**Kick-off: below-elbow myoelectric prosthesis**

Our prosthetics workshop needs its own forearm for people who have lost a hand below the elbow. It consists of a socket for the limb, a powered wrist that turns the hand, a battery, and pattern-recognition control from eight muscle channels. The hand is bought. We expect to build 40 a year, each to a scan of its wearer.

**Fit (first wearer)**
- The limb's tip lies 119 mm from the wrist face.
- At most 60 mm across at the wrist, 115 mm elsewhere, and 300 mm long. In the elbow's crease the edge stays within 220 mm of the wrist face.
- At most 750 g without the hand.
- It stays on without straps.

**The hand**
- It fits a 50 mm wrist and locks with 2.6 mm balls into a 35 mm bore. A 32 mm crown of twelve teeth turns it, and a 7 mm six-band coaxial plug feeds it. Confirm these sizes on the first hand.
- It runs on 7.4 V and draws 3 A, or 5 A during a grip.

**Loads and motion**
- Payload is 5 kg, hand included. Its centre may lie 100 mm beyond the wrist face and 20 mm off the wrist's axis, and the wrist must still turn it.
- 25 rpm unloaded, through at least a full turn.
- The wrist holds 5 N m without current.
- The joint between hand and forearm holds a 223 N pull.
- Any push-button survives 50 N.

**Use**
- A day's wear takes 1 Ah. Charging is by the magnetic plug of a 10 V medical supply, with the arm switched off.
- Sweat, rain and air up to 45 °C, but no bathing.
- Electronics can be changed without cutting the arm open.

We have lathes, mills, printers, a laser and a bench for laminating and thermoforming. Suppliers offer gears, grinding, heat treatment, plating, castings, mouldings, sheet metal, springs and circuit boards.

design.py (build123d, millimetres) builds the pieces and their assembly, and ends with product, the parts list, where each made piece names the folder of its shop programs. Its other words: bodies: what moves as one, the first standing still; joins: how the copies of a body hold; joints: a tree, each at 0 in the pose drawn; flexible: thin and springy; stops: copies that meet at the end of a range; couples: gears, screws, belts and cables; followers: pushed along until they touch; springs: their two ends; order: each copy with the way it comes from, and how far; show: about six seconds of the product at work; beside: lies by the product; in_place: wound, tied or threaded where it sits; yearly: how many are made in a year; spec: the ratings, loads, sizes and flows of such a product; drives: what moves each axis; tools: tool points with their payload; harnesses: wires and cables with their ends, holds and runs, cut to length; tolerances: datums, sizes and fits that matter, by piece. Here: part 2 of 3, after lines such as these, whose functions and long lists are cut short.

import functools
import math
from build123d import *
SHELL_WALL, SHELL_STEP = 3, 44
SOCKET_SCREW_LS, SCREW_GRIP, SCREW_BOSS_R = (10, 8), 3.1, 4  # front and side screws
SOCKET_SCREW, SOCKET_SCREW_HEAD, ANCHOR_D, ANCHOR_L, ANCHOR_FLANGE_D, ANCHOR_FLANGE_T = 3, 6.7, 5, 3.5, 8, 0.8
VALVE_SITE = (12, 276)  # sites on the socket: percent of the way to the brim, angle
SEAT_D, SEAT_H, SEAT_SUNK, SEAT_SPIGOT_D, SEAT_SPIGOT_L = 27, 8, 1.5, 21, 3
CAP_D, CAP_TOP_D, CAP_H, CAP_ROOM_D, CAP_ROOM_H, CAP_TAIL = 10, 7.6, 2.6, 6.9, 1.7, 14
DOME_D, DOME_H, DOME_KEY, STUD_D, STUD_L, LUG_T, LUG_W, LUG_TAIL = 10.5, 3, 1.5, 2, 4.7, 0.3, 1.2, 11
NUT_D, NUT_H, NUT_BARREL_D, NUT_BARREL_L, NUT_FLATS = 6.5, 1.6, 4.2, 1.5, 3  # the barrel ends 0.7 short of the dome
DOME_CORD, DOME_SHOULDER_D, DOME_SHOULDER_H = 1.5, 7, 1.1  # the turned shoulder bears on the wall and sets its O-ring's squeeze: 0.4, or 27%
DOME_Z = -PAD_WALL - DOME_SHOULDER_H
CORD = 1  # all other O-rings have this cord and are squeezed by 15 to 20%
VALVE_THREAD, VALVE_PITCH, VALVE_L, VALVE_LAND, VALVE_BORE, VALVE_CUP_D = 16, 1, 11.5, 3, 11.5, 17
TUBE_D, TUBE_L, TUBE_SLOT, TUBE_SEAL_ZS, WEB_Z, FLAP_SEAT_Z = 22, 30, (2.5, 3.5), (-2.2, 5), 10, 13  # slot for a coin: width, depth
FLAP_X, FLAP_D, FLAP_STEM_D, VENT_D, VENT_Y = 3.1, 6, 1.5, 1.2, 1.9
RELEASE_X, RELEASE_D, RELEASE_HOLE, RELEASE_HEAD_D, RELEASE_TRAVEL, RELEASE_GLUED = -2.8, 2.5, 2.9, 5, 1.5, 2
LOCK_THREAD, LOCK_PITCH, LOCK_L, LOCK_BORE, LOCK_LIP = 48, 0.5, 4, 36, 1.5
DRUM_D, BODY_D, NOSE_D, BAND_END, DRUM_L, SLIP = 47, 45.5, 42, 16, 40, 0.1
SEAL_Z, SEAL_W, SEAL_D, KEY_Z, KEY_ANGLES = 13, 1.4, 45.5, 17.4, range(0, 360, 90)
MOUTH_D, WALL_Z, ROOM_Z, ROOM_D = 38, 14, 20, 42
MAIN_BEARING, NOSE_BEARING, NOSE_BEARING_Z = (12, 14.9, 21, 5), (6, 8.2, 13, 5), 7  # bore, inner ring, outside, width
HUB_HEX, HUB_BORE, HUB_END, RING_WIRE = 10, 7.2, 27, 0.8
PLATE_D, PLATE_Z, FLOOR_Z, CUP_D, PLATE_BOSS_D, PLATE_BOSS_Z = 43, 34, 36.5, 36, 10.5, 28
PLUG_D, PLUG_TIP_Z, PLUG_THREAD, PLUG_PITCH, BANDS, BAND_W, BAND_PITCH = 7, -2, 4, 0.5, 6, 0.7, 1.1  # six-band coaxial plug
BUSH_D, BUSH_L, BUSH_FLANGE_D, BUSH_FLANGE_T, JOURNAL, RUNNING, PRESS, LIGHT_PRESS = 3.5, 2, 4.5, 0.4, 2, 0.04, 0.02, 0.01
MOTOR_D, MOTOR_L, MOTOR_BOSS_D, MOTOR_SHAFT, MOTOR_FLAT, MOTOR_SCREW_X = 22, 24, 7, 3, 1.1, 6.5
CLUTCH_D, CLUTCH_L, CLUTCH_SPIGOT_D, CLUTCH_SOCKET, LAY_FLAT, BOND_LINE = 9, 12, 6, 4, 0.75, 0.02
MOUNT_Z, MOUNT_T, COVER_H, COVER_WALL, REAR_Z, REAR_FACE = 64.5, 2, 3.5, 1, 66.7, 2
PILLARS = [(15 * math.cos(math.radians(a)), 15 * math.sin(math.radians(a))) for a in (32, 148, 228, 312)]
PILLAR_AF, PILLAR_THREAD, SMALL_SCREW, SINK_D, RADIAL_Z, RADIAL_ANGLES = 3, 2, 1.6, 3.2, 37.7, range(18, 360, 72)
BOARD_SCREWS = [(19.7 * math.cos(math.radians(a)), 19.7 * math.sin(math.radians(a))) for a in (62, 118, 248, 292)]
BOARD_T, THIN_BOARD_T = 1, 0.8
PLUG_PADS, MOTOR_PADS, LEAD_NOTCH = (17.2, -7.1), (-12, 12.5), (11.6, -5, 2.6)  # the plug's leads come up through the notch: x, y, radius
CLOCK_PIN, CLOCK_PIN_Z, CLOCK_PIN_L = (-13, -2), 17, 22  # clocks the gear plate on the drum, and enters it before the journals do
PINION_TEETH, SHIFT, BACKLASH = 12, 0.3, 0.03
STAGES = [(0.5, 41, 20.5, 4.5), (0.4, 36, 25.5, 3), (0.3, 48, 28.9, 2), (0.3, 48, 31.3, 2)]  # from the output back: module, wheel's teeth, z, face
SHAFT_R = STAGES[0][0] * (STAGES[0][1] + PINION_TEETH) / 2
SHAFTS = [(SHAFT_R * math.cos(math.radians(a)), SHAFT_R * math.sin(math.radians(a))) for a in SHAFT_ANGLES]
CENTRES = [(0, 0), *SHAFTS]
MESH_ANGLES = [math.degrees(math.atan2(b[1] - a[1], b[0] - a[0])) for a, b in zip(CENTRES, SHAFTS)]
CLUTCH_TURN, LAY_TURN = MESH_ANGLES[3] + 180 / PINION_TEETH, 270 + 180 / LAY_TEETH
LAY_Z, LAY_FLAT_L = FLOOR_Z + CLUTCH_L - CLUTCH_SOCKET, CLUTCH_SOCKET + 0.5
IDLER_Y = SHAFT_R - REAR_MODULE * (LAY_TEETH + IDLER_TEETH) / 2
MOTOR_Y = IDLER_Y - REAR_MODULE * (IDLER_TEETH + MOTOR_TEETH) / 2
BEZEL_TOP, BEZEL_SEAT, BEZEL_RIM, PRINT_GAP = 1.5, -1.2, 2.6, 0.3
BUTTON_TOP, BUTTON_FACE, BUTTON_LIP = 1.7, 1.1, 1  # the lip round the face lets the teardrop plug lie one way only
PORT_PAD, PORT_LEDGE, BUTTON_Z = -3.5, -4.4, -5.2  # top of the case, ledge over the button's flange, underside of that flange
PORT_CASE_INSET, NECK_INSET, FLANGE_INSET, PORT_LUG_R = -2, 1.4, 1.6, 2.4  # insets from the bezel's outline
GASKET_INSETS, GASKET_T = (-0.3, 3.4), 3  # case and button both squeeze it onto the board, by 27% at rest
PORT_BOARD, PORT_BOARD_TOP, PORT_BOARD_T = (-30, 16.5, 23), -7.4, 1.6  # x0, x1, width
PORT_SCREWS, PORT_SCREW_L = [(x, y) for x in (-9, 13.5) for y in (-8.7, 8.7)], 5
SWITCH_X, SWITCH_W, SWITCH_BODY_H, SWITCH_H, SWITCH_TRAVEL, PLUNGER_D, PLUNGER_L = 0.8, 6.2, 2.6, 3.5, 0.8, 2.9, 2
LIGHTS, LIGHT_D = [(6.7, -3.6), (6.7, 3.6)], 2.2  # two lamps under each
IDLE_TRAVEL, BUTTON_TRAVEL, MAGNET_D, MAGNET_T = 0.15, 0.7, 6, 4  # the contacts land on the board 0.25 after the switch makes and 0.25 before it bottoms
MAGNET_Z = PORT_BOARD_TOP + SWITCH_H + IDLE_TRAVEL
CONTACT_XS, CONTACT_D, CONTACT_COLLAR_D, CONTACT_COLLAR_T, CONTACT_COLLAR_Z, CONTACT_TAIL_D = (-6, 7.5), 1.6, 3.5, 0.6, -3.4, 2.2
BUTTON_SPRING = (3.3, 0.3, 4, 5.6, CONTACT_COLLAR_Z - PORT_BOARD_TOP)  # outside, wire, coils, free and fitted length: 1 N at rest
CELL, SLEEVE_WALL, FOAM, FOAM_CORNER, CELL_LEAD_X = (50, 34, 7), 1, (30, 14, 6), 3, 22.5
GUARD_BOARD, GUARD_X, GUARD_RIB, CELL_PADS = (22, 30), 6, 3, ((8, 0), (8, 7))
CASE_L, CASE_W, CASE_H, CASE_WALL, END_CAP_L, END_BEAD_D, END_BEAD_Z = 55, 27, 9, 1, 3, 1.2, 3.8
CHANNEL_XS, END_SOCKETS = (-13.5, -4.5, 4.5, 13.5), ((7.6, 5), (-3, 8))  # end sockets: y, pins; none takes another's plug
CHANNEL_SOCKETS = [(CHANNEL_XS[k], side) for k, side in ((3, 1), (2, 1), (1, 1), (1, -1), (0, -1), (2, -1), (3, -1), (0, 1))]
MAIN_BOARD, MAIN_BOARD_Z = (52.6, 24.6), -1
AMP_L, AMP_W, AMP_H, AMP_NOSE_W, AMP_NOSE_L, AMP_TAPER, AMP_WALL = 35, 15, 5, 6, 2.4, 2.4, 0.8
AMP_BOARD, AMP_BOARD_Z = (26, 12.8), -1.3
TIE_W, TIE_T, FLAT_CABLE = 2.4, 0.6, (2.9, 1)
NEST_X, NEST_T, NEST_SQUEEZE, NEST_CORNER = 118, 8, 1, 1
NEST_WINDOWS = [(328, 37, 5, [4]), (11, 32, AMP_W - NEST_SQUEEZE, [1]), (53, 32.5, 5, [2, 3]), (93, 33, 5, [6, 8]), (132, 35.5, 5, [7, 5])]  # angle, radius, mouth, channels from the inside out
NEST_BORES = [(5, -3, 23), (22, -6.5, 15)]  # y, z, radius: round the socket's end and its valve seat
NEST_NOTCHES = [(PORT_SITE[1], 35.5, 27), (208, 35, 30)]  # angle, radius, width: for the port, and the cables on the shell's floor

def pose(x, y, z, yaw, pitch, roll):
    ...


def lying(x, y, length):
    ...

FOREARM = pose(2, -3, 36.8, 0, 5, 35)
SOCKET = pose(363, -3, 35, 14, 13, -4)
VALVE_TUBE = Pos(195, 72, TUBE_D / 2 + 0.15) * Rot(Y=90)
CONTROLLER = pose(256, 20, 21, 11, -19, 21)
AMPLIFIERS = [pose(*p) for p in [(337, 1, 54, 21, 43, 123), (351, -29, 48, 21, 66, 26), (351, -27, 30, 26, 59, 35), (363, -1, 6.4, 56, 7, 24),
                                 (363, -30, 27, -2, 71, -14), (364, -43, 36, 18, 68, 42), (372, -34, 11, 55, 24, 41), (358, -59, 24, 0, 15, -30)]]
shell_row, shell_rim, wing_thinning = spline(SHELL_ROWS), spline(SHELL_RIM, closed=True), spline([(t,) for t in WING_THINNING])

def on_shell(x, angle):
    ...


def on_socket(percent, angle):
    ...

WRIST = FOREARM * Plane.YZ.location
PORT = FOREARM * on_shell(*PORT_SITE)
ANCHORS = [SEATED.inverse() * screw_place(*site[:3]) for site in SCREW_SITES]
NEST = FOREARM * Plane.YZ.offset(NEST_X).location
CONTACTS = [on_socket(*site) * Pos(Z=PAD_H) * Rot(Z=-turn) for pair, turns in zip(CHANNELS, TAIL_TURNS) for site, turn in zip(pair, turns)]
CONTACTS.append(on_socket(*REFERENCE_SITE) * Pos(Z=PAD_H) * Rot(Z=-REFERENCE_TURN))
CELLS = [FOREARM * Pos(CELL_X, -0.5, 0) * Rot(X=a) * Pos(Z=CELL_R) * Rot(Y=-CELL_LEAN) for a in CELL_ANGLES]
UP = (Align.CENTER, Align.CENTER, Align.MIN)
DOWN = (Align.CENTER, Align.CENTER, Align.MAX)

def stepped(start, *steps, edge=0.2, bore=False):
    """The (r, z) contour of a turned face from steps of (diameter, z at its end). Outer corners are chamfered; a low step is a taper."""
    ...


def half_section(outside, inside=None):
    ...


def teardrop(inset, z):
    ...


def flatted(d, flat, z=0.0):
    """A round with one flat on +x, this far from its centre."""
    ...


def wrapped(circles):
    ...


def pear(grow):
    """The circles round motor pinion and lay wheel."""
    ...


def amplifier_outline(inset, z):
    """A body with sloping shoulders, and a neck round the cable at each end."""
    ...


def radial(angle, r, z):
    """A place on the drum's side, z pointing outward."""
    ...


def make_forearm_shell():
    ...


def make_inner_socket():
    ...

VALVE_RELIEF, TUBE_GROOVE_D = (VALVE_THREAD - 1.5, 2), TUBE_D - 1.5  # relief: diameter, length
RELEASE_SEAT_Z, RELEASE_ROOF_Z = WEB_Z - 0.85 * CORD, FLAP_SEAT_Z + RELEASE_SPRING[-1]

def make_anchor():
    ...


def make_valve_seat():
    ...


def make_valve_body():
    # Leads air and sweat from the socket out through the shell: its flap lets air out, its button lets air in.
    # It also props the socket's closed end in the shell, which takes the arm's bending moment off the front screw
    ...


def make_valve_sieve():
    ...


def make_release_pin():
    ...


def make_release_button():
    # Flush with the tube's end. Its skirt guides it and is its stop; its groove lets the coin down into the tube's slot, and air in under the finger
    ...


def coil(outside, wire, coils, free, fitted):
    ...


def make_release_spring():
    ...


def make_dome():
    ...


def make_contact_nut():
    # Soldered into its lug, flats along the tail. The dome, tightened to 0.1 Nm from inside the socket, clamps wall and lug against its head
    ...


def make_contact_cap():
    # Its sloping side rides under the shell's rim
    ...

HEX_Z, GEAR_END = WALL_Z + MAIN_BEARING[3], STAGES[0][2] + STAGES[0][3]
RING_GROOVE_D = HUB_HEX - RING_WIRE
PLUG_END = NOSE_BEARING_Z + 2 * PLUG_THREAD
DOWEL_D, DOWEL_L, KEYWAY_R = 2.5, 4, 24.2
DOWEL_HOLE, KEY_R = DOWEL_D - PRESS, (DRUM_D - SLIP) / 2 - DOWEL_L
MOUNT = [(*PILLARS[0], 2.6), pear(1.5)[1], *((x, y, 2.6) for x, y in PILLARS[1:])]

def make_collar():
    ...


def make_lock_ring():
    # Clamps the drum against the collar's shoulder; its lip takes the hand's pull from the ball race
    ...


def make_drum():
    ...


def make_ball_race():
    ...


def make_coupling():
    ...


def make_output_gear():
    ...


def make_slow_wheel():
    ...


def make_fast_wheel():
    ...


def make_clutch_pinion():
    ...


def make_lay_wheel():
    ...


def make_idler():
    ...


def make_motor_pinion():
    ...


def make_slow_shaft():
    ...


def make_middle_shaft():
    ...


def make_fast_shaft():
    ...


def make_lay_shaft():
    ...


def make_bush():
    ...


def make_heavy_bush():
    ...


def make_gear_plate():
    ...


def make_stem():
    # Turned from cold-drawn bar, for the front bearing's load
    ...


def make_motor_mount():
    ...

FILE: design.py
def make_gear_cover():
    with BuildPart() as part:
        extrude(wrapped(pear(COVER_WALL)), COVER_H)
        fillet(part.edges().group_by(Axis.Z)[-1], 1.2)
        extrude(wrapped(MOUNT), COVER_WALL)
        extrude(wrapped(pear(0)), COVER_H - COVER_WALL, mode=Mode.SUBTRACT)
        with Locations(PILLARS):
            Hole(PILLAR_THREAD / 2 + 0.15)
    return part.part


def make_wrist_board():
    with BuildPart() as part:
        with BuildSketch() as outline:
            Circle(BODY_D / 2 - 0.25)
            with Locations((0, MOTOR_Y)):
                Circle(MOTOR_D / 2 + 0.6, mode=Mode.SUBTRACT)
            Rectangle(CLUTCH_D + 3, BODY_D, align=(Align.CENTER, Align.MIN), mode=Mode.SUBTRACT)
            with Locations(LEAD_NOTCH[:2]):
                Circle(LEAD_NOTCH[2], mode=Mode.SUBTRACT)
            with Locations(PILLARS):
                Circle(2.1, mode=Mode.SUBTRACT)
            with Locations(BOARD_SCREWS):
                Circle(SMALL_SCREW / 2 + 0.1, mode=Mode.SUBTRACT)
        extrude(outline.sketch, BOARD_T)
    return part.part


# ---- Charging port and battery
def make_port_bezel():
    # Bonded over the case's neck, so that the shell's wall lies between the two
    with BuildPart() as part:
        extrude(teardrop(0, BEZEL_SEAT), BEZEL_TOP - BEZEL_SEAT)
        fillet(part.edges().group_by(Axis.Z)[-1], 1.4)
        extrude(teardrop(NECK_INSET - SLIP, BEZEL_SEAT), SLIP - BEZEL_SEAT, mode=Mode.SUBTRACT)
        extrude(teardrop(BEZEL_RIM, BEZEL_SEAT), BEZEL_TOP - BEZEL_SEAT, mode=Mode.SUBTRACT)
    return part.part


def make_port_case():
    # Button, gasket and board are screwed together in it on the bench, and go into the shell as one sealed unit
    with BuildPart() as part:
        extrude(teardrop(NECK_INSET, PORT_PAD), -PORT_PAD)
        chamfer(part.edges().group_by(Axis.Z)[-1], 0.4)
        extrude(teardrop(PORT_CASE_INSET, PORT_BOARD_TOP), PORT_PAD - PORT_BOARD_TOP)
        with Locations([(x, y, PORT_BOARD_TOP) for x, y in PORT_SCREWS]):
            Cylinder(PORT_LUG_R, PORT_PAD - PORT_BOARD_TOP, align=UP)
            Hole(0.4 * SMALL_SCREW)
        for inset, top in ((GASKET_INSETS[0] - PRINT_GAP, BUTTON_Z), (FLANGE_INSET - PRINT_GAP, PORT_LEDGE), (BEZEL_RIM, 0)):
            extrude(teardrop(inset, PORT_BOARD_TOP), top - PORT_BOARD_TOP, mode=Mode.SUBTRACT)
    return part.part


def make_port_gasket():
    with BuildPart() as part:
        extrude(teardrop(GASKET_INSETS[0], 0), GASKET_T)
        extrude(teardrop(GASKET_INSETS[1], 0), GASKET_T, mode=Mode.SUBTRACT)
    return part.part


def make_port_button():
    with BuildPart() as part:
        extrude(teardrop(BEZEL_RIM + PRINT_GAP, BUTTON_Z), BUTTON_TOP - BUTTON_Z)
        extrude(teardrop(BEZEL_RIM + PRINT_GAP + BUTTON_LIP, BUTTON_FACE), BUTTON_TOP, mode=Mode.SUBTRACT)
        fillet(part.edges().group_by(Axis.Z)[-1], 0.35)
        extrude(teardrop(FLANGE_INSET, BUTTON_Z), PORT_LEDGE - BUTTON_Z)
        with Locations([(x, 0, CONTACT_COLLAR_Z + CONTACT_COLLAR_T) for x in CONTACT_XS]):
            Hole((CONTACT_D + SLIP) / 2)
            Cylinder(CONTACT_COLLAR_D / 2 + 0.15, 4, align=DOWN, mode=Mode.SUBTRACT)
        with Locations((SWITCH_X, 0, BUTTON_Z)):
            Cylinder(MAGNET_D / 2 + 0.15, MAGNET_Z + MAGNET_T - BUTTON_Z, align=UP, mode=Mode.SUBTRACT)
            Box(SWITCH_W + 1, SWITCH_W + 1, MAGNET_Z - BUTTON_Z, align=UP, mode=Mode.SUBTRACT)
        with Locations([(x, y, BUTTON_Z) for x, y in LIGHTS]):  # the lamps glow through the thin face
            Cylinder(LIGHT_D / 2, BUTTON_FACE - BUTTON_Z - 0.7, align=UP, mode=Mode.SUBTRACT)
    return part.part


CHARGE_CONTACT = stepped(PORT_BOARD_TOP + BUTTON_TRAVEL, (CONTACT_TAIL_D, CONTACT_COLLAR_Z), (CONTACT_COLLAR_D, CONTACT_COLLAR_Z + CONTACT_COLLAR_T),
                         (CONTACT_D, BUTTON_FACE), edge=0.1)


def make_charge_contact():
    # Sealed into the button with epoxy. Its spring carries the charging current to the board, and its tail is the button's stop
    with BuildPart() as part:
        revolve(half_section(CHARGE_CONTACT), Axis.Z)
    return part.part


def make_button_spring():
    return coil(*BUTTON_SPRING)


def make_port_board():
    x0, x1, width = PORT_BOARD
    with BuildPart() as part:
        with BuildSketch():
            with Locations(((x0 + x1) / 2, 0)):
                RectangleRounded(x1 - x0, width, 1.5)
        extrude(amount=PORT_BOARD_T)
        with Locations(PORT_SCREWS):
            Hole(SMALL_SCREW / 2 + 0.1)
    return part.part


SLEEVE_H = CELL[2] + 0.6 + 2 * SLEEVE_WALL  # the cell has room to swell


def make_cell_sleeve():
    length, width, _ = CELL
    with BuildPart() as part:
        with BuildSketch(Plane((-length / 2 - SLEEVE_WALL, 0, -SLEEVE_H / 2), (0, 1, 0), (1, 0, 0))):
            RectangleRounded(width + 0.4 + 2 * SLEEVE_WALL, SLEEVE_H, 3)
        extrude(amount=length + SLEEVE_WALL)
        with BuildSketch(Plane((-length / 2, 0, -SLEEVE_H / 2), (0, 1, 0), (1, 0, 0))):
            RectangleRounded(width + 0.4, SLEEVE_H - 2 * SLEEVE_WALL, 2)
        extrude(amount=length, mode=Mode.SUBTRACT)
        with Locations([(GUARD_X + side * (GUARD_BOARD[0] / 2 - 1.5), 0, -SLEEVE_H) for side in (-1, 1)]):  # ribs keep the board's pins off the cell
            Box(2, GUARD_BOARD[1] - 2, GUARD_RIB, align=DOWN)
        with Locations((length / 2, 0, -SLEEVE_H)):  # notch for the leads
            Box(2 * (length / 2 - CELL_LEAD_X + 2), 7, 3 * SLEEVE_WALL, mode=Mode.SUBTRACT)
    return part.part


def make_foam_pad():
    with BuildPart() as part:
        with BuildSketch():
            RectangleRounded(*FOAM[:2], FOAM_CORNER)
        extrude(amount=FOAM[2])
    return part.part


def make_amplifier_nest():
    # While the arm is open it is kept in the shell. To close the arm it is slipped over the socket's end, the amplifiers are pressed in through
    # its mouths, and it goes in with the socket until it wedges in the taper, so no lead is pulled
    _, _, z0, z1 = shell_row((NEST_X + NEST_T) / SHELL_STEP)
    outside, outward = round((z1 - z0) / 2 - SHELL_WALL + NEST_SQUEEZE, 1), (Align.CENTER, Align.MIN)
    with BuildPart() as part:
        with BuildSketch() as outline:
            Circle(outside)
            for y, z, r in NEST_BORES:
                with Locations((y, z)):
                    Circle(r, mode=Mode.SUBTRACT)
            for angle, r, width, *_ in (*NEST_NOTCHES, *NEST_WINDOWS):
                with Locations(Rot(Z=angle) * Pos(Y=r)):
                    Rectangle(width, outside, align=outward, mode=Mode.SUBTRACT)
            for angle, r, _, channels in NEST_WINDOWS:
                with Locations(Rot(Z=angle) * Pos(Y=r)):
                    Rectangle(AMP_W - NEST_SQUEEZE, len(channels) * AMP_H - NEST_SQUEEZE, mode=Mode.SUBTRACT)
            fillet(outline.vertices(), NEST_CORNER)
        extrude(amount=NEST_T)
    return part.part


def plain_board(size, thickness, corner):
    with BuildPart() as part:
        with BuildSketch():
            RectangleRounded(*size, corner)
        extrude(amount=thickness)
    return part.part


def make_protection_board():
    return plain_board(GUARD_BOARD, THIN_BOARD_T, 1)


# ---- Controller and amplifiers
PLUG_Z, PLUG_WINDOW_H, PLUG_ROOM = MAIN_BOARD_Z + THIN_BOARD_T + 1.55, 3.5, 2.6  # windows for JST SH plugs: 1 wide for each pin, and this room


def make_controller_case():
    mouth = -CASE_L / 2 + END_CAP_L
    with BuildPart() as part:
        with BuildSketch(Plane.YZ.offset(mouth)):
            RectangleRounded(CASE_W, CASE_H, 1.5)
        extrude(amount=CASE_L - END_CAP_L)
        fillet(part.edges().group_by(Axis.X)[-1], 1.2)
        with BuildSketch(Plane.YZ.offset(mouth)):
            RectangleRounded(CASE_W - 2 * CASE_WALL, CASE_H - 2 * CASE_WALL, 0.5)
            with Locations([(side * (CASE_W / 2 - 1.25), MAIN_BOARD_Z) for side in (-1, 1)]):  # ledges for the board
                Rectangle(2.5, 3, align=(Align.CENTER, Align.MAX), mode=Mode.SUBTRACT)
        extrude(amount=CASE_L - END_CAP_L - CASE_WALL, mode=Mode.SUBTRACT)
        with Locations([(x, 0, PLUG_Z) for x in CHANNEL_XS]):
            Box(3 + PLUG_ROOM, CASE_W, PLUG_WINDOW_H, mode=Mode.SUBTRACT)
        with Locations([(x, side * CASE_W / 2, PLUG_Z) for x, side in CHANNEL_SOCKETS]):  # a notch under each plug, for a fingernail
            Box(3 + PLUG_ROOM, 3 * CASE_WALL, CASE_H, align=DOWN, mode=Mode.SUBTRACT)
            Box(3 + PLUG_ROOM, 0.8, CASE_H, align=UP, mode=Mode.SUBTRACT)  # it runs out shallow over the top edge
    return part.part


def make_controller_cap():
    with BuildPart() as part:
        with BuildSketch(Plane.YZ.offset(-CASE_L / 2)):
            RectangleRounded(CASE_W, CASE_H, 1.5)
        extrude(amount=END_CAP_L)
        fillet(part.edges().group_by(Axis.X)[0], 1.2)
        chamfer(part.edges().group_by(Axis.X)[-1], 0.3)
        with BuildSketch(Plane.XZ):  # bead along the end, over the plugs
            with Locations((-CASE_L / 2, END_BEAD_Z)):
                SlotOverall(2 * END_BEAD_D, END_BEAD_D)
        extrude(amount=CASE_W / 2 - 2, both=True)
        with BuildSketch(Plane.YZ.offset(-MAIN_BOARD[0] / 2 - 0.2)):
            RectangleRounded(CASE_W - 2 * CASE_WALL, CASE_H - 2 * CASE_WALL, 0.5)
        extrude(amount=END_CAP_L, mode=Mode.SUBTRACT)
        with Locations((-MAIN_BOARD[0] / 2 - 0.2, 0, CASE_WALL + 0.15 - CASE_H / 2)):  # tongue between the ledges
            Box(3, CASE_W - 5.3, 1.9, align=(Align.MIN, Align.CENTER, Align.MIN))
        for y, pins in END_SOCKETS:
            with Locations((-CASE_L / 2, y, PLUG_Z)):
                Box(2 * END_CAP_L, pins + PLUG_ROOM + 0.6, PLUG_WINDOW_H, mode=Mode.SUBTRACT)
    return part.part


def make_controller_board():
    return plain_board(MAIN_BOARD, THIN_BOARD_T, 1)


def amplifier_half(side):
    """Half of the amplifier's case, with half of each cable's way in its rim."""
    with BuildPart() as part:
        extrude(amplifier_outline(0, 0), side * AMP_H / 2)
        fillet(part.edges().group_by(Axis.Z)[-(side > 0)], 1.2)
        extrude(amplifier_outline(AMP_WALL, 0), AMP_H / 2 - AMP_WALL if side > 0 else AMP_BOARD_Z, mode=Mode.SUBTRACT)
        with Locations((-AMP_L / 2, 0, 0)):
            Box(4, 3.3, 1.5, mode=Mode.SUBTRACT)
        with Locations(Pos(X=AMP_L / 2) * Rot(Y=90)):
            Cylinder(1.35, 4, mode=Mode.SUBTRACT)
    return part.part


def make_amplifier_case():
    return amplifier_half(-1)


def make_amplifier_lid():
    return amplifier_half(1)


def make_amplifier_board():
    return plain_board(AMP_BOARD, THIN_BOARD_T, 2)


# ---- Bought parts
def tube(outside, bore, length, edge=0.0):
    with BuildPart() as part:
        revolve(half_section(stepped(0, (outside, length), edge=edge), stepped(0, (bore, length), edge=edge, bore=True) if bore else None), Axis.Z)
    return part.part


def make_bearing(bore, ring, outside, width):
    return tube(ring, bore, width, 0.2), tube(outside, ring + 0.4, width, 0.3)


def make_ring(bore, cord, arc=360):
    with BuildPart() as part:
        with BuildSketch(Plane.XZ):
            with Locations(((bore + cord) / 2, 0)):
                Circle(cord / 2)
        revolve(axis=Axis.Z, revolution_arc=arc)
    return part.part


def make_screw(d, length, head_d, head_h, key=0.0):
    """A head height of 0 gives a countersunk screw; a key of 0 a cross recess."""
    head = [(d / 2, 0), (head_d / 2, 0), (head_d / 2, 0.75 * head_h), (0.42 * head_d, head_h)] if head_h else [(d / 2, (d - head_d) / 2), (head_d / 2, 0)]
    with BuildPart() as part:
        revolve(half_section([(0.38 * d, -length), (d / 2, 0.12 * d - length), *head]), Axis.Z)
        with BuildSketch(Plane.XY.offset(head_h)):
            if key:
                RegularPolygon(key / 2, 6, major_radius=False)
            else:
                Rectangle(d, d / 4)
                Rectangle(d / 4, d)
        extrude(amount=-0.35 * d, mode=Mode.SUBTRACT)
    return part.part


def make_lug():
    with BuildPart() as part:
        Cylinder(NUT_D / 2, LUG_T, align=UP)
        Box(LUG_TAIL, LUG_W, LUG_T, align=(Align.MIN, Align.CENTER, Align.MIN))
        with Locations((LUG_TAIL, 0, 0)):
            Box(4, LUG_W, LUG_W, align=(Align.MAX, Align.CENTER, Align.MIN))
        Hole((NUT_BARREL_D + SLIP) / 2)
    return part.part


def make_lug_sleeve():
    with BuildPart() as part:
        with BuildSketch(Plane.YZ.offset(CAP_D / 2)):
            with Locations((0, LUG_W / 2 + 0.1)):
                RectangleRounded(2 * LUG_W, LUG_W + 0.6, 0.6)
            Rectangle(LUG_W, LUG_W, align=(Align.CENTER, Align.MIN), mode=Mode.SUBTRACT)
        extrude(amount=CAP_TAIL - CAP_D / 2)
    return part.part


PILLAR_L = MOUNT_Z - FLOOR_Z


def make_pillar():
    with BuildPart() as part:
        with BuildSketch():
            RegularPolygon(PILLAR_AF / 2, 6, major_radius=False)
        extrude(amount=PILLAR_L)
        Cylinder(PILLAR_THREAD / 2, FLOOR_Z - PLATE_Z, align=DOWN)
        with Locations((0, 0, PILLAR_L)):
            Hole(PILLAR_THREAD / 2, 5)
    return part.part


def make_motor():
    with BuildPart() as part:
        revolve(half_section(stepped(-MOTOR_L, (MOTOR_D, 0), (MOTOR_BOSS_D - RUNNING, 1), edge=0.3)), Axis.Z)
        Hole(MOTOR_SHAFT / 2 + 0.03, MOTOR_L - 2)
        with Locations((-MOTOR_SCREW_X, 0), (MOTOR_SCREW_X, 0)):
            Hole(SMALL_SCREW / 2, 4)
    return part.part


def make_motor_rotor():
    with BuildPart() as part:
        revolve(half_section(stepped(MOUNT_Z - MOTOR_L + 2.1, (MOTOR_SHAFT, REAR_Z + REAR_FACE), edge=0.1)), Axis.Z)
        with Locations((MOTOR_FLAT, 0, REAR_Z)):
            Box(2, 3, REAR_FACE, align=(Align.MIN, Align.CENTER, Align.MIN), mode=Mode.SUBTRACT)
    return part.part


CLUTCH_ROTOR = [(JOURNAL, FLOOR_Z + 1), (6, FLOOR_Z + CLUTCH_L - 1), (4, FLOOR_Z + CLUTCH_L)]


def make_clutch():
    with BuildPart() as part:
        room = [(d + 0.06, z + play) for (d, z), play in zip(CLUTCH_ROTOR, (-0.03, 0.03, 0))]
        revolve(half_section(stepped(PLATE_Z, (CLUTCH_SPIGOT_D, FLOOR_Z), (CLUTCH_D, FLOOR_Z + CLUTCH_L)), stepped(PLATE_Z, *room, edge=0, bore=True)), Axis.Z)
    return part.part


def make_clutch_rotor():
    _, _, z, face = STAGES[3]
    with BuildPart() as part:
        revolve(half_section(stepped(z, *CLUTCH_ROTOR, edge=0.1)), Axis.Z)
        with Locations(Rot(Z=CLUTCH_TURN) * Pos(LAY_FLAT, 0, z)):
            Box(2, 3, face, align=(Align.MIN, Align.CENTER, Align.MIN), mode=Mode.SUBTRACT)
        extrude(Rot(Z=LAY_TURN) * flatted(JOURNAL, LAY_FLAT + RUNNING / 2, LAY_Z), CLUTCH_SOCKET, mode=Mode.SUBTRACT)
    return part.part


BAND_ZS = [PLUG_TIP_Z + 1.3 + k * BAND_PITCH for k in range(BANDS)]


def make_coaxial_plug():
    with BuildPart() as part:
        revolve(half_section(stepped(PLUG_TIP_Z, (PLUG_D, NOSE_BEARING_Z - 1), (8, NOSE_BEARING_Z), (PLUG_THREAD, PLUG_END), edge=0.3)), Axis.Z)
        with BuildSketch(Plane.XZ):
            with Locations([(PLUG_D / 2 - 0.4, z) for z in BAND_ZS]):
                Rectangle(1, BAND_W, align=Align.MIN)
        revolve(axis=Axis.Z, mode=Mode.SUBTRACT)
    return part.part


def make_cell():
    with BuildPart() as part:
        Box(*CELL, align=DOWN)
        fillet(part.edges().filter_by(Axis.X), 2.2)
    return part.part


def make_switch():
    with BuildPart() as part:
        Box(SWITCH_W, SWITCH_W, SWITCH_BODY_H, align=UP)
        with Locations((0, 0, SWITCH_BODY_H)):
            Hole(PLUNGER_D / 2 + 0.05, SWITCH_BODY_H + PLUNGER_L - SWITCH_H + SWITCH_TRAVEL)
    return part.part


def make_valve_flap():
    stem = FLAP_STEM_D / 2
    with BuildPart() as part:
        revolve(half_section([(0.5, WEB_Z - 2), (stem + 0.3, WEB_Z), (stem, WEB_Z), (stem, FLAP_SEAT_Z),
                              (FLAP_D / 2, FLAP_SEAT_Z), (FLAP_D / 2, FLAP_SEAT_Z + 0.4), (1, FLAP_SEAT_Z + 1)]), Axis.Z)
    return part.part


def make_tie(cables):
    width, height = FLAT_CABLE[0], cables * FLAT_CABLE[1]
    with BuildPart() as part:
        with BuildSketch(Plane.YZ):
            RectangleRounded(width + 2 * TIE_T, height + 2 * TIE_T, 0.4 + TIE_T)
            RectangleRounded(width, height, 0.4, mode=Mode.SUBTRACT)
        extrude(amount=TIE_W / 2, both=True)
        with BuildSketch():
            with Locations((0, width / 2 + 2.3)):
                RectangleRounded(4.4, 4.2, 0.8)
                Rectangle(TIE_W, 1.6, mode=Mode.SUBTRACT)
        extrude(amount=1.6, both=True)
    return part.part


# ---- Wiring
def at(place, x=0.0, y=0.0, z=0.0):
    return [round(v, 3) for v in (place * Pos(x, y, z)).position]


def way(place, x=0.0, y=0.0, z=0.0):
    return [round(v, 6) for v in (place * Pos(x, y, z)).position - place.position]


GUARD = CELLS[0] * Pos(GUARD_X, 0, -SLEEVE_H - GUARD_RIB) * Rot(X=180)
VALVE = SOCKET * on_socket(*VALVE_SITE)
TIES = [pose(*p) for p in [(285, 21, 23, -50, -25, 190), (278, -7, 5, -47, -8, 180), (320, -47, 3, -28, 0, 10), (320, -12, 2.5, -27, 0, 180),
                           (331, -31, 6, -10, 0, 0), (261, -1, 17, -15, -10, 150)]]
TIE_NAMES = [f"{name} tie-{k}" for name in ("Cable", "Single cable") for k in (1, 2, 3)]  # round two cables, round one

FLAT_CABLES = [  # course from the controller to each amplifier: points, or a tie's number and the height in it
    [(269, 38, 25), (273, 37, 27), (281, 27, 26), (1, 0.5), (295, 9, 16), (305, -3, 11), (312, -13, 13), (314, -16, 17), (315, -13, 29)],
    [(261, 36, 28), (266, 34, 31), (280, 27, 29), (1, -0.5), (290, 10, 20), (302, -11, 16), (312, -21, 17), (322, -26, 19), (337, -30, 26)],
    [(253, 34, 31), (257, 32, 34), (264, 27, 32), (280, 14, 25), (290, 0, 21), (297, -14, 20), (313, -29, 12), (5, 0), (339, -32, 9)],
    [(254, 3, 18), (6, 0), (270, -3, 17), (285, -12, 13), (303, -21, 7), (317, -30, 5), (334, -34, 2), (345, -27, 2)],
    [(247, 0, 22), (253, 0, 21), (256, 1, 15), (262, 3, 7), (272, 3, 2), (290, -1, 3), (305, -5, 4), (4, 0), (340, -21, 3), (353, -28, 5)],
    [(262, 5, 15), (266, 1, 11), (2, -0.5), (288, -20, 5), (304, -38, 5), (3, 0.5), (338, -55, 6), (348, -53, 9), (353, -50, 11)],
    [(273, 2, 8), (274, -1, 6), (2, 0.5), (289, -20, 2), (304, -37, 2), (3, -0.5), (336, -55, 2), (353, -55, 2)],
    [(245, 33, 34), (249, 30, 36), (255, 24, 33), (266, 17, 31), (278, 12, 26), (285, 4, 23), (292, -10, 22), (308, -34, 18), (315, -42, 16), (327, -55, 14)]]
BLUE_CABLES = (4, 5)
LEADS = [  # course from each amplifier to where its jacket ends, and the free lengths of its cores
    ([(358, 11, 72), (368, 17, 76), (379, 22, 77)], (26, 38)),
    ([(368, -17, 74), (377, -8, 77), (385, 1, 81)], (26, 27)),
    ([(368, -21, 54), (374, -16, 64), (383, -11, 75)], (34, 30)),
    ([(381, 26, 8), (387, 40, 3), (393, 53, 2), (403, 58, 3), (411, 55, 7)], (38, 38)),  # its slack reaches the nest
    ([(373, -30, 49), (377, -29, 49), (382, -25, 36), (381, -16, 20), (385, 4, 9), (395, 24, 5)], (48, 45)),
    ([(392, -31, 65), (400, -28, 65), (409, -27, 66)], (29, 31, 33)),
    ([(389, -12, 14), (391, -7, 7), (393, 5, 2), (394, 11, 2)], (54, 50)),
    ([(387, -56, 31), (399, -51, 33), (411, -45, 35)], (34, 32))]


def laid(start, points, end, cover):
    """A run that is shaped by hand along a smooth line through the points."""
    line = Edge.make_spline([Vector(p) for p in points])
    count = math.ceil(line.length / 4)
    via = [start, round(line.length), *([round(v, 1) for v in line @ (k / count)] for k in range(1, count)), end]
    return {"via": via, "dressed": True, **({"cover": cover} if cover else {})}


def on_board(name, ref, **more):
    return {"board": name if "-" in name else f"{name} board-1", "ref": ref, **more}


def flat_cable(k):
    (x, side), amp, colour = CHANNEL_SOCKETS[k - 1], AMPLIFIERS[k - 1], "blue" if k in BLUE_CABLES else "grey"
    holds, runs, start, points = {}, [], "ctl", [at(CONTROLLER, x, side * (CASE_W / 2 + s), PLUG_Z) for s in (0.8, 1.6)]
    for stop in FLAT_CABLES[k - 1]:
        if len(stop) == 3:
            points.append(stop)
            continue
        name, tie = f"tie{stop[0]}", TIES[stop[0] - 1] * Pos(Z=stop[1])
        holds[name] = {"by": TIE_NAMES[stop[0] - 1], "at": at(tie), "along": way(tie, 1), "row": way(tie, y=1)}
        runs.append(laid(start, [*points, at(tie, -TIE_W), at(tie, -TIE_W / 2)], name, "bonded"))
        start, points = name, [at(tie, TIE_W / 2), at(tie, TIE_W)]
    holds["tail"] = {"by": "glue", "on": f"Amplifier case-{k}", "at": at(amp, (AMP_WALL - AMP_L) / 2), "along": way(amp, 1), "row": way(amp, y=1)}
    runs += [laid(start, [*points, *(at(amp, -s - AMP_L / 2) for s in (2, 0))], "tail", "bonded"), {"via": ["tail", 4, "amp"], "dressed": True}]
    return {"name": f"Flat cable {k}", "after": f"Amplifier board-{k}", "holds": holds, "runs": runs,
            "ends": {"ctl": on_board("Controller", f"J{k}", after="Controller cap-1", keyed="numbered"), "amp": on_board(f"Amplifier board-{k}", "J1", out=way(amp, -1))},
            "wires": [[net, f"ctl.{pin}", f"amp.{pin}", f"AWG28 silicone {colour}", 0.01] for pin, net in enumerate(("+3V3", f"EMG{k}>EMG", "GND"), 1)]}


def electrode_lead(k):
    (course, lengths), amp = LEADS[k - 1], AMPLIFIERS[k - 1]
    course = [*(at(amp, AMP_L / 2 + s) for s in (0, 2)), *course]
    cores = [("IN_P", 3, 2 * k - 1, "green"), ("IN_N", 1, 2 * k, "blue"), ("BODY", 2, len(CONTACTS), "white")][:len(lengths)]  # net, pad, contact
    lugs = {colour: SOCKET * CONTACTS[n - 1] * Pos(LUG_TAIL, 0, 0.7) for _, _, n, colour in cores}
    return {"name": f"Electrode lead {k}", "after": f"Amplifier board-{k}",
            "ends": {"amp": on_board(f"Amplifier board-{k}", "J2", out=way(amp, 1)),
                     **{colour: {"on": f"Lug-{n}", "by": "solder", "at": at(lugs[colour]), "out": way(lugs[colour], 1), "after": f"Lug-{n}"} for _, _, n, colour in cores}},
            "holds": {"nose": {"by": f"Amplifier case-{k}", "at": at(amp, (AMP_L - AMP_WALL) / 2), "along": way(amp, 1)},
                      "fork": {"at": list(course[-1]), "along": [b - a for a, b in zip(*course[-2:])]}},
            "runs": [{"via": ["amp", 4, "nose"], "dressed": True}, laid("nose", course, "fork", "sleeve"),
                     *(["fork", length, at(lug, 5), colour] for length, (colour, lug) in zip(lengths, lugs.items()))],
            "wires": [[net, f"amp.{pad}", f"{colour}.1", f"AWG28 silicone {colour}", 0.001] for net, pad, _, colour in cores]}


TAPES = [FOREARM * on_shell(124, angle) * Pos(Z=-SHELL_WALL - 1.4) for angle in (222, 208, 194)]


def taped(*numbers):
    return {f"tape{k}": {"by": "tape", "on": "Forearm shell-1", "at": at(TAPES[k]), "along": way(TAPES[k], -1), "after": "Lock ring-1"} for k in numbers}


def into_shell(k, y, *points, cover=None):
    """From the controller's end to a tape on the shell's floor."""
    start = [at(CONTROLLER, -CASE_L / 2 - s, y, PLUG_Z) for s in (0.8, 2.8)]
    return laid("ctl", [*start, *points, *(at(TAPES[k], x, 0, z) for x, z in ((16, -2), (3, 0)))], f"tape{k}", cover)


def in_arm(*points):
    return [at(FOREARM, *p) for p in points]


HAND_AMPS, CONTROL_AMPS, MOTOR_AMPS = 3, 1.25, 1.2  # the hand may draw 5 A for the seconds of a grip; the motor's figure is the bridge's limit
PACK_AMPS = HAND_AMPS + CONTROL_AMPS
PLUG_CORES = [("VSW", "AWG24 PTFE red", HAND_AMPS), ("GND", "AWG24 PTFE black", HAND_AMPS),
              ("CLOSE", "AWG30 grey", 0.01), ("RX", "AWG30 green", 0.01), ("TX", "AWG30 yellow", 0.01), ("OPEN", "AWG30 white", 0.01)]
INWARD = way(PORT, z=-1)
# Rails: PACK, 7.4 V from two 6.5 A cells in series behind their protection (8 A), 5 A slow fuse on the port board. After the button's switch:
# VSW, by a 3 A resetting fuse, to the hand through wrist board and coaxial plug; VCTL, by one of 1.6 A, to the controller. +3V3, 30 mA from its regulator.
# Charging: 10 V from the magnetic plug of a medical supply (IEC 60601-1, two means of patient protection), which is no part of the arm.
# The plug switches the arm off; the port board gives 0.3 A up to 8.4 V while the pack's thermistor reads 0 to 45 C.
# Motor: the controller's bridge, by the rotation cable and the wrist board; that cable and the controller's supply have two 1 A contacts a pole.
# A blocked wrist gets its 1.2 A for a second, and 0.5 A from then on.
# Electrodes: one amplifier a pair, by its flat cable to an analog input.
HARNESSES = [
    # The plug's leads stand up through the board's opening as it is lowered, and are soldered on its top before the motor goes in
    {"name": "Coaxial plug", "after": "Wrist board-1",
     "ends": {"plug": {"on": "Coaxial plug-1", "by": "lead", "at": at(WRIST, z=PLUG_END), "out": way(WRIST, z=1),
                       "pins": {str(k + 1): at(WRIST * Rot(Z=60 * k), 1, 0, PLUG_END) for k in range(BANDS)}},
              "pads": on_board("Wrist", "J4", out=way(WRIST, -1))},
     "runs": [["plug", 41, at(WRIST, z=PLATE_Z), at(WRIST, 5, -2, FLOOR_Z + 1.7), at(WRIST, LEAD_NOTCH[0] + 1, LEAD_NOTCH[1], DRUM_L + 0.5), "pads"]],
     "wires": [[net, f"plug.{k}", f"pads.{k}", wire, amps] for k, (net, wire, amps) in enumerate(PLUG_CORES, 1)]},
    {"name": "Motor", "after": "@motor",
     "ends": {"motor": {"on": "Motor-1", "by": "lead", "at": at(WRIST * Pos(Y=MOTOR_Y) * Rot(Z=120), MOTOR_D / 2, 0, 46), "out": way(WRIST * Rot(Z=120), 1),
                        "row": way(WRIST * Rot(Z=120), y=-1), "pitch": 1.2},
              "pads": on_board("Wrist", "J5", out=way(WRIST, z=1))},
     "runs": [["motor", 12, "pads"]],
     "wires": [["MOT_A", "motor.1", "pads.1", "AWG28 PTFE red", MOTOR_AMPS], ["MOT_B", "motor.2", "pads.2", "AWG28 PTFE black", MOTOR_AMPS]]},
    *[{"name": f"Cell {k}", "after": "Foam pad-2",
       "ends": {"cell": {"on": f"Cell-{k}", "by": "lead", "at": at(place, CELL_LEAD_X, 0, -SLEEVE_WALL - CELL[2]), "out": way(place, z=-1), "row": way(place, y=1), "pitch": 2},
                "pads": on_board("Protection", f"J{k}", out=way(GUARD, z=1))},
       "runs": [["cell", length, *course, "pads"]],
       "wires": [[plus, "cell.1", "pads.1", "AWG22 PTFE red", PACK_AMPS], [minus, "cell.2", "pads.2", "AWG22 PTFE black", PACK_AMPS]]}
      for k, place, plus, minus, length, course in ((1, CELLS[0], "PACK", "CELL_MID", 18, []), (2, CELLS[1], "CELL_MID", "CELL_LOW", 60, in_arm((94, 2, 0))))],
    {"name": "Pack", "after": "Switch-1",
     "ends": {"pack": on_board("Protection", "J3", after="@port"), "port": on_board("Port", "J2", out=INWARD)},
     "runs": [["pack", 45, "port"]],
     "wires": [["PACK", "pack.1", "port.1", "AWG22 PTFE red", PACK_AMPS], ["NTC", "pack.2", "port.2", "AWG26 PTFE white", 0.001],
               ["GND", "pack.3", "port.3", "AWG22 PTFE black", PACK_AMPS]]},
    {"name": "Hand supply", "after": "Switch-1",
     "ends": {"wrist": on_board("Wrist", "J3"), "port": on_board("Port", "J3", out=INWARD)},
     "runs": [["port", 115, *in_arm((90, -4, 8), (80, 2, -8), (72, 17, 0)), "wrist"]],
     "wires": [["VSW", "port.2", "wrist.1", "AWG22 PTFE red", HAND_AMPS], ["GND", "port.1", "wrist.2", "AWG22 PTFE black", HAND_AMPS]]},
    {"name": "Controller supply", "after": "Switch-1",
     "ends": {"ctl": on_board("Controller", "J9", after="@controller"), "port": on_board("Port", "J4", out=INWARD)},
     "holds": taped(0),
     "runs": [into_shell(0, END_SOCKETS[0][0], (217, 15, 34), (202, 16, 26), (165, 24, 22)), ["tape0", 100, *in_arm((100, 14, -26), (86, 0, -10)), "port"]],
     "wires": [[net, f"ctl.{k}", f"port.{k}", f"AWG30 {colour}", amps] for k, (net, colour, amps) in
               enumerate([*2 * [("VSW>VCTL", "red", CONTROL_AMPS / 2)], *2 * [("GND", "black", CONTROL_AMPS / 2)], ("BUTTON", "white", 0.01)], 1)]},
    {"name": "Wrist and hand", "after": "Drum seal-1",
     "ends": {"ctl": on_board("Controller", "J10", after="@controller"), "wrist": on_board("Wrist", "J1"), "hand": on_board("Wrist", "J2")},
     "holds": taped(1, 2),
     "runs": [{"via": via, "cover": "bonded"} for via in (
         ["ctl", 115, [214, 9, 35], [198, 10, 34], "tape1"], ["tape1", 110, *in_arm((102, 16, -28), (80, -8, -16), (66, -18, 0)), "wrist"],
         ["ctl", 115, [216, 4, 32], [201, 3, 29], "tape2"], ["tape2", 95, *in_arm((106, 19, -32), (90, 10, -23), (66, 0, -17)), "hand"])],
     "wires": [*([net, f"ctl.{k}", f"wrist.{k}", "AWG28 blue", MOTOR_AMPS / 2] for k, net in enumerate(("MOT_A", "MOT_A", "MOT_B", "MOT_B"), 1)),
               *([net, f"ctl.{k + 4}", f"hand.{k}", "AWG28 blue", 0.01] for k, net in enumerate(("OPEN", "TX", "RX", "CLOSE"), 1))]},
    *[harness(k) for k in range(1, len(AMPLIFIERS) + 1) for harness in (flat_cable, electrode_lead)],
]


if __name__ == "__main__":
    main_inner, main_outer = make_bearing(*MAIN_BEARING)
    nose_inner, nose_outer = make_bearing(*NOSE_BEARING)
    bush, dowel, fast_wheel, pillar = make_bush(), tube(DOWEL_D, 0, DOWEL_L, 0.25), make_fast_wheel(), make_pillar()
    band, contact, cell, sleeve, pad = tube(PLUG_D, PLUG_D - 0.8, BAND_W), make_charge_contact(), make_cell(), make_cell_sleeve(), make_foam_pad()
    sunk_screw, pan_screw = make_screw(SMALL_SCREW, 4, 3, 0), make_screw(SMALL_SCREW, 5, 3.2, 1.3)
    cap_screw, port_screw = make_screw(PILLAR_THREAD, 6, 3.8, 2, 1.5), make_screw(SMALL_SCREW, PORT_SCREW_L, 3, 1.3)
    front_screw, side_screw = (make_screw(SOCKET_SCREW, length, SOCKET_SCREW_HEAD, 0, 2) for length in SOCKET_SCREW_LS)
    dome, dome_seal, lug, nut, cap = make_dome(), make_ring(DOME_SHOULDER_D, DOME_CORD), make_lug(), make_contact_nut(), make_contact_cap()
    lug_sleeve, valve_seal = make_lug_sleeve(), make_ring(TUBE_GROOVE_D - 0.2, CORD)
    anchor, spring, cable_tie, single_tie = make_anchor(), make_button_spring(), make_tie(2), make_tie(1)
    amp_case, amp_board, amp_lid = make_amplifier_case(), make_amplifier_board(), make_amplifier_lid()
    # Each wheel points a tooth at its pinion, and each pinion a gap at its wheel
    wheels = [WRIST * Pos(*c, stage[2]) * Rot(Z=a) for c, a, stage in zip(CENTRES, MESH_ANGLES, STAGES)]
    pinions = [WRIST * Pos(*c) * Rot(Z=a + 180 / PINION_TEETH) for c, a in zip(SHAFTS, MESH_ANGLES)]
    assembly = Compound(children=[
        FOREARM * make_forearm_shell(),  # Forearm shell-1
        WRIST * make_collar(),  # Collar-1
        WRIST * make_lock_ring(),  # Lock ring-1
        WRIST * make_drum(),  # Drum-1
        WRIST * Pos(Z=SEAL_Z + SEAL_W / 2) * make_ring(SEAL_D - 0.2, CORD),  # Drum seal-1
        *[WRIST * radial(a, KEY_R, KEY_Z) * dowel for a in KEY_ANGLES],  # Dowel
        WRIST * Pos(0, IDLER_Y, MOUNT_Z + 0.1) * dowel,  # Dowel-5
        WRIST * Pos(*CLOCK_PIN, CLOCK_PIN_Z) * tube(DOWEL_D, 0, CLOCK_PIN_L, 0.25),  # Clocking pin-1
        WRIST * make_ball_race(),  # Ball race-1
        WRIST * Pos(Z=WALL_Z) * main_outer,  # Main bearing outer-1
        WRIST * Pos(Z=WALL_Z) * main_inner,  # Main bearing inner-1
        WRIST * Pos(Z=NOSE_BEARING_Z) * nose_outer,  # Nose bearing outer-1
        WRIST * Pos(Z=NOSE_BEARING_Z) * nose_inner,  # Nose bearing inner-1
        WRIST * Rot(Z=MESH_ANGLES[0]) * make_coupling(),  # Coupling-1
        wheels[0] * make_output_gear(),  # Output gear-1
        WRIST * Pos(Z=GEAR_END + RING_WIRE / 2) * make_ring(RING_GROOVE_D, RING_WIRE, 335),  # Snap ring-1
        WRIST * Pos(*SHAFTS[0], ROOM_Z) * make_heavy_bush(),  # Heavy bush-1
        *[WRIST * Pos(x, y, ROOM_Z) * bush for x, y in SHAFTS[1:3]],  # Bush
        *[WRIST * Pos(x, y, z) * Rot(X=180) * bush for (x, y), z in zip(SHAFTS, (PLATE_Z, PLATE_Z, PLATE_Z, MOUNT_Z))],  # Bush
        pinions[0] * make_slow_shaft(),  # Slow shaft-1
        wheels[1] * make_slow_wheel(),  # Slow wheel-1
        pinions[1] * make_middle_shaft(),  # Middle shaft-1
        pinions[2] * make_fast_shaft(),  # Fast shaft-1
        *[place * fast_wheel for place in wheels[2:]],  # Fast wheel
        pinions[3] * Pos(Z=STAGES[3][2]) * make_clutch_pinion(),  # Clutch pinion-1
        WRIST * make_gear_plate(),  # Gear plate-1
        *[WRIST * radial(a, BODY_D / 2 - 0.1, RADIAL_Z) * sunk_screw for a in RADIAL_ANGLES],  # Countersunk screw
        WRIST * make_stem(),  # Stem-1
        WRIST * make_coaxial_plug(),  # Coaxial plug-1
        *[WRIST * Pos(Z=z) * band for z in BAND_ZS],  # Plug band
        WRIST * Pos(Y=SHAFT_R) * make_clutch(),  # Clutch-1
        WRIST * Pos(Y=SHAFT_R) * make_clutch_rotor(),  # Clutch rotor-1
        WRIST * Pos(Y=SHAFT_R) * Rot(Z=LAY_TURN) * make_lay_shaft(),  # Lay shaft-1
        WRIST * Pos(0, SHAFT_R, REAR_Z) * Rot(Z=LAY_TURN) * make_lay_wheel(),  # Lay wheel-1
        WRIST * Pos(0, IDLER_Y, REAR_Z) * Rot(Z=90) * make_idler(),  # Idler-1
        WRIST * Pos(0, MOTOR_Y, REAR_Z) * Rot(Z=90) * make_motor_pinion(),  # Motor pinion-1
        WRIST * Pos(0, MOTOR_Y, MOUNT_Z) * make_motor(),  # Motor-1
        WRIST * Pos(Y=MOTOR_Y) * Rot(Z=90) * make_motor_rotor(),  # Motor rotor-1
        WRIST * Pos(Z=MOUNT_Z) * make_motor_mount(),  # Motor mount-1
        *[WRIST * Pos(x, MOTOR_Y, MOUNT_Z + MOUNT_T - 0.1) * sunk_screw for x in (-MOTOR_SCREW_X, MOTOR_SCREW_X)],  # Countersunk screw
        *[WRIST * Pos(x, y, FLOOR_Z) * pillar for x, y in PILLARS],  # Pillar
        WRIST * Pos(Z=MOUNT_Z + MOUNT_T) * make_gear_cover(),  # Gear cover-1
        *[WRIST * Pos(x, y, MOUNT_Z + MOUNT_T + COVER_WALL) * cap_screw for x, y in PILLARS],  # Cover screw
        WRIST * Pos(Z=DRUM_L) * make_wrist_board(),  # Wrist board-1
        *[WRIST * Pos(x, y, DRUM_L + BOARD_T) * pan_screw for x, y in BOARD_SCREWS],  # Board screw
        *[place * sleeve for place in CELLS],  # Cell sleeve
        *[place * Pos(Z=-SLEEVE_WALL) * cell for place in CELLS],  # Cell
        *[place * pad for place in CELLS],  # Foam pad
        GUARD * make_protection_board(),  # Protection board-1
        PORT * make_port_bezel(),  # Port bezel-1
        PORT * make_port_case(),  # Port case-1
        PORT * Pos(Z=(PORT_BOARD_TOP + BUTTON_Z - GASKET_T) / 2) * make_port_gasket(),  # Port gasket-1
        PORT * make_port_button(),  # Port button-1
        PORT * Pos(SWITCH_X, 0, MAGNET_Z) * tube(MAGNET_D, 0, MAGNET_T, 0.15),  # Magnet-1
        *[PORT * Pos(X=x) * contact for x in CONTACT_XS],  # Charge contact
        *[PORT * Pos(x, 0, PORT_BOARD_TOP) * spring for x in CONTACT_XS],  # Button spring
        PORT * Pos(Z=PORT_BOARD_TOP - PORT_BOARD_T) * make_port_board(),  # Port board-1
        PORT * Pos(SWITCH_X, 0, PORT_BOARD_TOP) * make_switch(),  # Switch-1
        PORT * Pos(SWITCH_X, 0, PORT_BOARD_TOP + SWITCH_H - PLUNGER_L) * tube(PLUNGER_D, 0, PLUNGER_L),  # Switch plunger-1
        *[PORT * Pos(x, y, PORT_BOARD_TOP - PORT_BOARD_T) * Rot(X=180) * port_screw for x, y in PORT_SCREWS],  # Port screw
        NEST * make_amplifier_nest(),  # Amplifier nest-1
        CONTROLLER * make_controller_case(),  # Controller case-1
        CONTROLLER * make_controller_cap(),  # Controller cap-1
        CONTROLLER * Pos(Z=MAIN_BOARD_Z) * make_controller_board(),  # Controller board-1
        *[place * amp_case for place in AMPLIFIERS],  # Amplifier case
        *[place * Pos(Z=AMP_BOARD_Z) * amp_board for place in AMPLIFIERS],  # Amplifier board
        *[place * amp_lid for place in AMPLIFIERS],  # Amplifier lid
        *[place * cable_tie for place in TIES[:3]],  # Cable tie
        *[place * single_tie for place in TIES[3:]],  # Single cable tie
        SOCKET * make_inner_socket(),  # Inner socket-1
        *[SOCKET * place * anchor for place in ANCHORS],  # Anchor
        *[SOCKET * place * Pos(Z=DOME_Z) * dome for place in CONTACTS],  # Dome
        *[SOCKET * place * Pos(Z=DOME_Z + DOME_SHOULDER_H / 2) * dome_seal for place in CONTACTS],  # Dome seal
        *[SOCKET * place * lug for place in CONTACTS],  # Lug
        *[SOCKET * place * lug_sleeve for place in CONTACTS],  # Lug sleeve
        *[SOCKET * place * nut for place in CONTACTS],  # Contact nut
        *[SOCKET * place * cap for place in CONTACTS],  # Contact cap
        VALVE * make_valve_seat(),  # Valve seat-1
        VALVE_TUBE * make_valve_body(),  # Valve body-1
        VALVE_TUBE * Pos(Z=-VALVE_L) * make_valve_sieve(),  # Valve sieve-1
        *[VALVE_TUBE * Pos(Z=z + SEAL_W / 2) * valve_seal for z in TUBE_SEAL_ZS],  # Valve seal
        VALVE_TUBE * Pos(X=FLAP_X) * make_valve_flap(),  # Valve flap-1
        VALVE_TUBE * Pos(X=RELEASE_X) * make_release_pin(),  # Release pin-1
        VALVE_TUBE * Pos(RELEASE_X, 0, (RELEASE_SEAT_Z + WEB_Z) / 2) * make_ring(RELEASE_D, CORD),  # Release seal-1
        VALVE_TUBE * Pos(RELEASE_X, 0, FLAP_SEAT_Z) * make_release_spring(),  # Release spring-1
        VALVE_TUBE * make_release_button(),  # Release button-1
        lying(150, 68, SOCKET_SCREW_LS[0]) * front_screw,  # Front socket screw-1
        *[lying(x, 70, SOCKET_SCREW_LS[1]) * side_screw for x in (162, 174)],  # Side socket screw
    ])


def copies(name, first, last=None):
    return [f"{name}-{k}" for k in (range(first, last + 1) if last else range(1, first + 1))]


def put(names, place, direction, travel):
    return {"put": [names] if isinstance(names, str) else names, "from": way(place, *direction), "travel": travel}


def group(name, first, *steps):
    return {"group": name, "steps": [{"put": [first] if isinstance(first, str) else first}, *steps]}


def hinge(name, x, y, z):
    return {"name": name, "type": "hinge", "on": "forearm", "moves": name, "at": at(WRIST, x, y, z), "axis": way(WRIST, z=1)}


def slide(name, place, travel, *holders):
    return {"name": name, "type": "slide", "on": "forearm", "moves": name, "at": at(place), "axis": way(place, z=-1), "range": [0, travel], "holds_by": list(holders)}


MADE = [("PA12", "#0c0c0d paint", "Forearm shell", "Inner socket"),
        ("PA12", "black plastic", "Gear cover", "Cell sleeve", "Port case", "Valve sieve"),
        ("resin", "#141415 plastic", "Contact cap", "Controller case", "Controller cap", "Amplifier case", "Amplifier lid", "Release button"),
        ("resin", "#7a4532 plastic", "Port bezel"),
        ("resin", "#c08555 plastic", "Port button"),
        ("PVC", "#6b6668 plastic", "Valve seat", "Valve body"),
        ("foam", "dark grey foam", "Foam pad", "Amplifier nest", "Port gasket"),
        ("aluminium 6061-T6", "black anodised aluminium", "Collar", "Lock ring", "Drum"),
        ("aluminium 6061-T6", "aluminium", "Gear plate", "Motor mount"),
        ("aluminium 7075-T6", "dark grey anodised aluminium", "Coupling"),
        ("stainless steel 303", "stainless steel", "Stem"),
        ("stainless steel 303", "blackened steel", "Anchor"),
        ("stainless steel 304", "gold", "Button spring"),
        ("stainless steel 304", "stainless steel", "Release spring"),
        ("stainless steel 316", "stainless steel", "Dome", "Release pin"),
        ("stainless steel 420", "stainless steel", "Ball race"),
        ("alloy steel 42CrMo4", "steel", "Output gear", "Slow shaft", "Slow wheel", "Middle shaft", "Fast shaft", "Fast wheel", "Clutch pinion", "Lay shaft", "Lay wheel", "Motor pinion"),
        ("phosphor bronze", "bronze", "Bush", "Heavy bush", "Idler"),
        ("phosphor bronze", "gold", "Charge contact", "Contact nut"),
        ("FR4", "green plastic", "Wrist board", "Port board", "Protection board", "Controller board", "Amplifier board")]
MOTOR = "coreless DC motor 22 x 24, 6 V 4.5 W, 9800 rpm at 7.2 V, 6 mNm at 0.9 A, shaft with a flat, with leads"
CLUTCH = "two-way no-back clutch (torque diode) 9 x 12 with torque limiter, slips at 0.03 Nm, shaft 2 h6 with a flat"
COAXIAL = "six-band coaxial wrist plug 7 mm, 5 A, with leads"
TACTILE = "sealed tactile switch 6.2 x 6.2 x 3.5 with silicone actuator, 2 N, makes at 0.3 of its 0.8 mm"
OUT, IN, AHEAD, BACK = (0, 0, 1), (0, 0, -1), (1, 0, 0), (-1, 0, 0)
TRAIN = [("wrist", "Output gear-1", None), ("slow shaft", "Slow wheel-1", "Slow shaft-1"), ("middle shaft", "Fast wheel-1", "Middle shaft-1"),
         ("fast shaft", "Fast wheel-2", "Fast shaft-1"), ("lay shaft", "Lay wheel-1", "Clutch pinion-1")]  # body, its wheel, its pinion
CONTACT_COUNT, SOCKET_SCREWS = len(CONTACTS), ["Front socket screw-1", *copies("Side socket screw", 2)]
RELEASE = ["Release pin-1", "Release seal-1", "Release button-1"]


def through_brim(name, place):
    """A step that brings a piece in at the socket's mouth and then lifts it to the wall."""
    return {"put": [name], "path": [way(SOCKET * place, z=-28), way(SOCKET, x=170)]}


def thread(male, d, pitch, z0, z1, x=0):
    return {"male": male, "d": d, "pitch": pitch, "from": [x, 0, z0], "to": [x, 0, z1]}


def banded(d, z, size):
    return {"features": [{"at": [d / 2, 0, z], "size": size}]}


THREADS = {"Collar": thread(False, LOCK_THREAD, LOCK_PITCH, 0, LOCK_L + 1), "Lock ring": thread(True, LOCK_THREAD, LOCK_PITCH, 0, LOCK_L),
           "Valve seat": thread(False, VALVE_THREAD, VALVE_PITCH, SEAT_H - VALVE_LAND, -SEAT_SUNK - SEAT_SPIGOT_L),
           "Valve body": thread(True, VALVE_THREAD, VALVE_PITCH, -VALVE_L, -VALVE_LAND - VALVE_RELIEF[1])}

product = {
    "name": "Below-elbow myoelectric prosthesis with pattern-recognition control",
    "yearly": 40,
    "pieces": {
        **{name: {"folder": name.lower().replace(" ", "_"), "material": material, "finish": finish, **({"threads": [THREADS[name]]} if name in THREADS else {})}
           for material, finish, *names in MADE for name in names},
        "Motor": {"bought": MOTOR, "finish": "nickel", "material": "steel", "grams": 45,
                  "threads": [thread(False, SMALL_SCREW, 0.35, 0, -4, x) for x in (-MOTOR_SCREW_X, MOTOR_SCREW_X)]},
        "Motor rotor": {"bought": MOTOR, "finish": "steel", "material": "steel", "grams": 1.5},
        "Clutch": {"bought": CLUTCH, "finish": "steel", "material": "steel", "grams": 3},
        "Clutch rotor": {"bought": CLUTCH, "finish": "steel", "material": "steel", "grams": 2},
        "Coaxial plug": {"bought": COAXIAL, "finish": "black plastic", "material": "PBT-GF30", "grams": 1,
                         "threads": [thread(True, PLUG_THREAD, PLUG_PITCH, NOSE_BEARING_Z, PLUG_END)]},
        "Plug band": {"bought": COAXIAL, "finish": "gold", "material": "brass", "grams": 0.05},
        "Main bearing outer": {"bought": "BEARING 6801"}, "Main bearing inner": {"bought": "BEARING 6801"},
        "Nose bearing outer": {"bought": "BEARING 686"}, "Nose bearing inner": {"bought": "BEARING 686"},  # both bearings are the sealed 2RS kind
        "Snap ring": {"bought": "round wire snap ring DIN 7993 A10", "finish": "blackened steel", "material": "spring steel", "grams": 0.1, "flexible": True},
        # The spacers' 3 mm studs are filed down to the gear plate's thickness
        "Pillar": {"bought": "hexagon spacer M2 x 28, male and female", "finish": "nickel", "material": "brass", "grams": 1.7,
                   "threads": [thread(True, PILLAR_THREAD, 0.4, 0, PLATE_Z - FLOOR_Z), thread(False, PILLAR_THREAD, 0.4, PILLAR_L, PILLAR_L - 5)]},
        "Countersunk screw": {"bought": "countersunk screw ISO 7046 M1.6x4 A2", "finish": "stainless steel", "material": "stainless steel 304", "grams": 0.1,
                              "threads": [thread(True, SMALL_SCREW, 0.35, -0.7, -4)]},
        "Cover screw": {"bought": "ISO4762 M2x6"}, "Board screw": {"bought": "ISO7045 M1.6x5"}, "Port screw": {"bought": "TAPPING 1.6x5"},
        **{f"{name} socket screw": {"bought": f"ISO10642 M{SOCKET_SCREW}x{length} A4", "finish": "stainless steel", "material": "stainless steel 316"}
           for name, length in zip(("Front", "Side"), SOCKET_SCREW_LS)},  # their tips stand in the socket's sweat
        "Dowel": {"bought": "ISO2338 2.5x4"}, "Clocking pin": {"bought": "ISO2338 2.5x22"}, "Magnet": {"bought": "MAGNET 6x4"},
        "Drum seal": {"bought": "ORING 45x1"}, "Valve seal": {"bought": "ORING 20x1"},  # both stretched into their grooves
        "Dome seal": {"bought": "ORING 7x1.5"}, "Release seal": {"bought": "ORING 2.5x1"},
        "Valve flap": {"bought": "silicone umbrella valve 6 mm", "finish": "grey rubber", "material": "silicone", "grams": 0.05},
        "Lug": {"bought": "solder lug M4, tinned brass", "finish": "tin", "material": "brass", "grams": 0.1},
        "Lug sleeve": {"bought": "silicone cable sleeve 1.2 x 9", "finish": "black rubber", "material": "silicone", "grams": 0.03},
        **{name: {"bought": "cable tie 2.4 mm, nylon", "finish": "white plastic", "material": "PA6", "grams": 0.1, "flexible": True} for name in ("Cable tie", "Single cable tie")},
        "Cell": {"bought": "lithium-polymer cell 703450, 3.7 V 1300 mAh, 5C (6.5 A), with a 72 C thermal breaker in its tab, with leads", "finish": "aluminium", "material": "aluminium", "grams": 25},

        "Switch": {"bought": TACTILE, "finish": "black plastic", "material": "PA6", "grams": 0.15},
        "Switch plunger": {"bought": TACTILE, "finish": "black plastic", "material": "PA6", "grams": 0.02},
    },
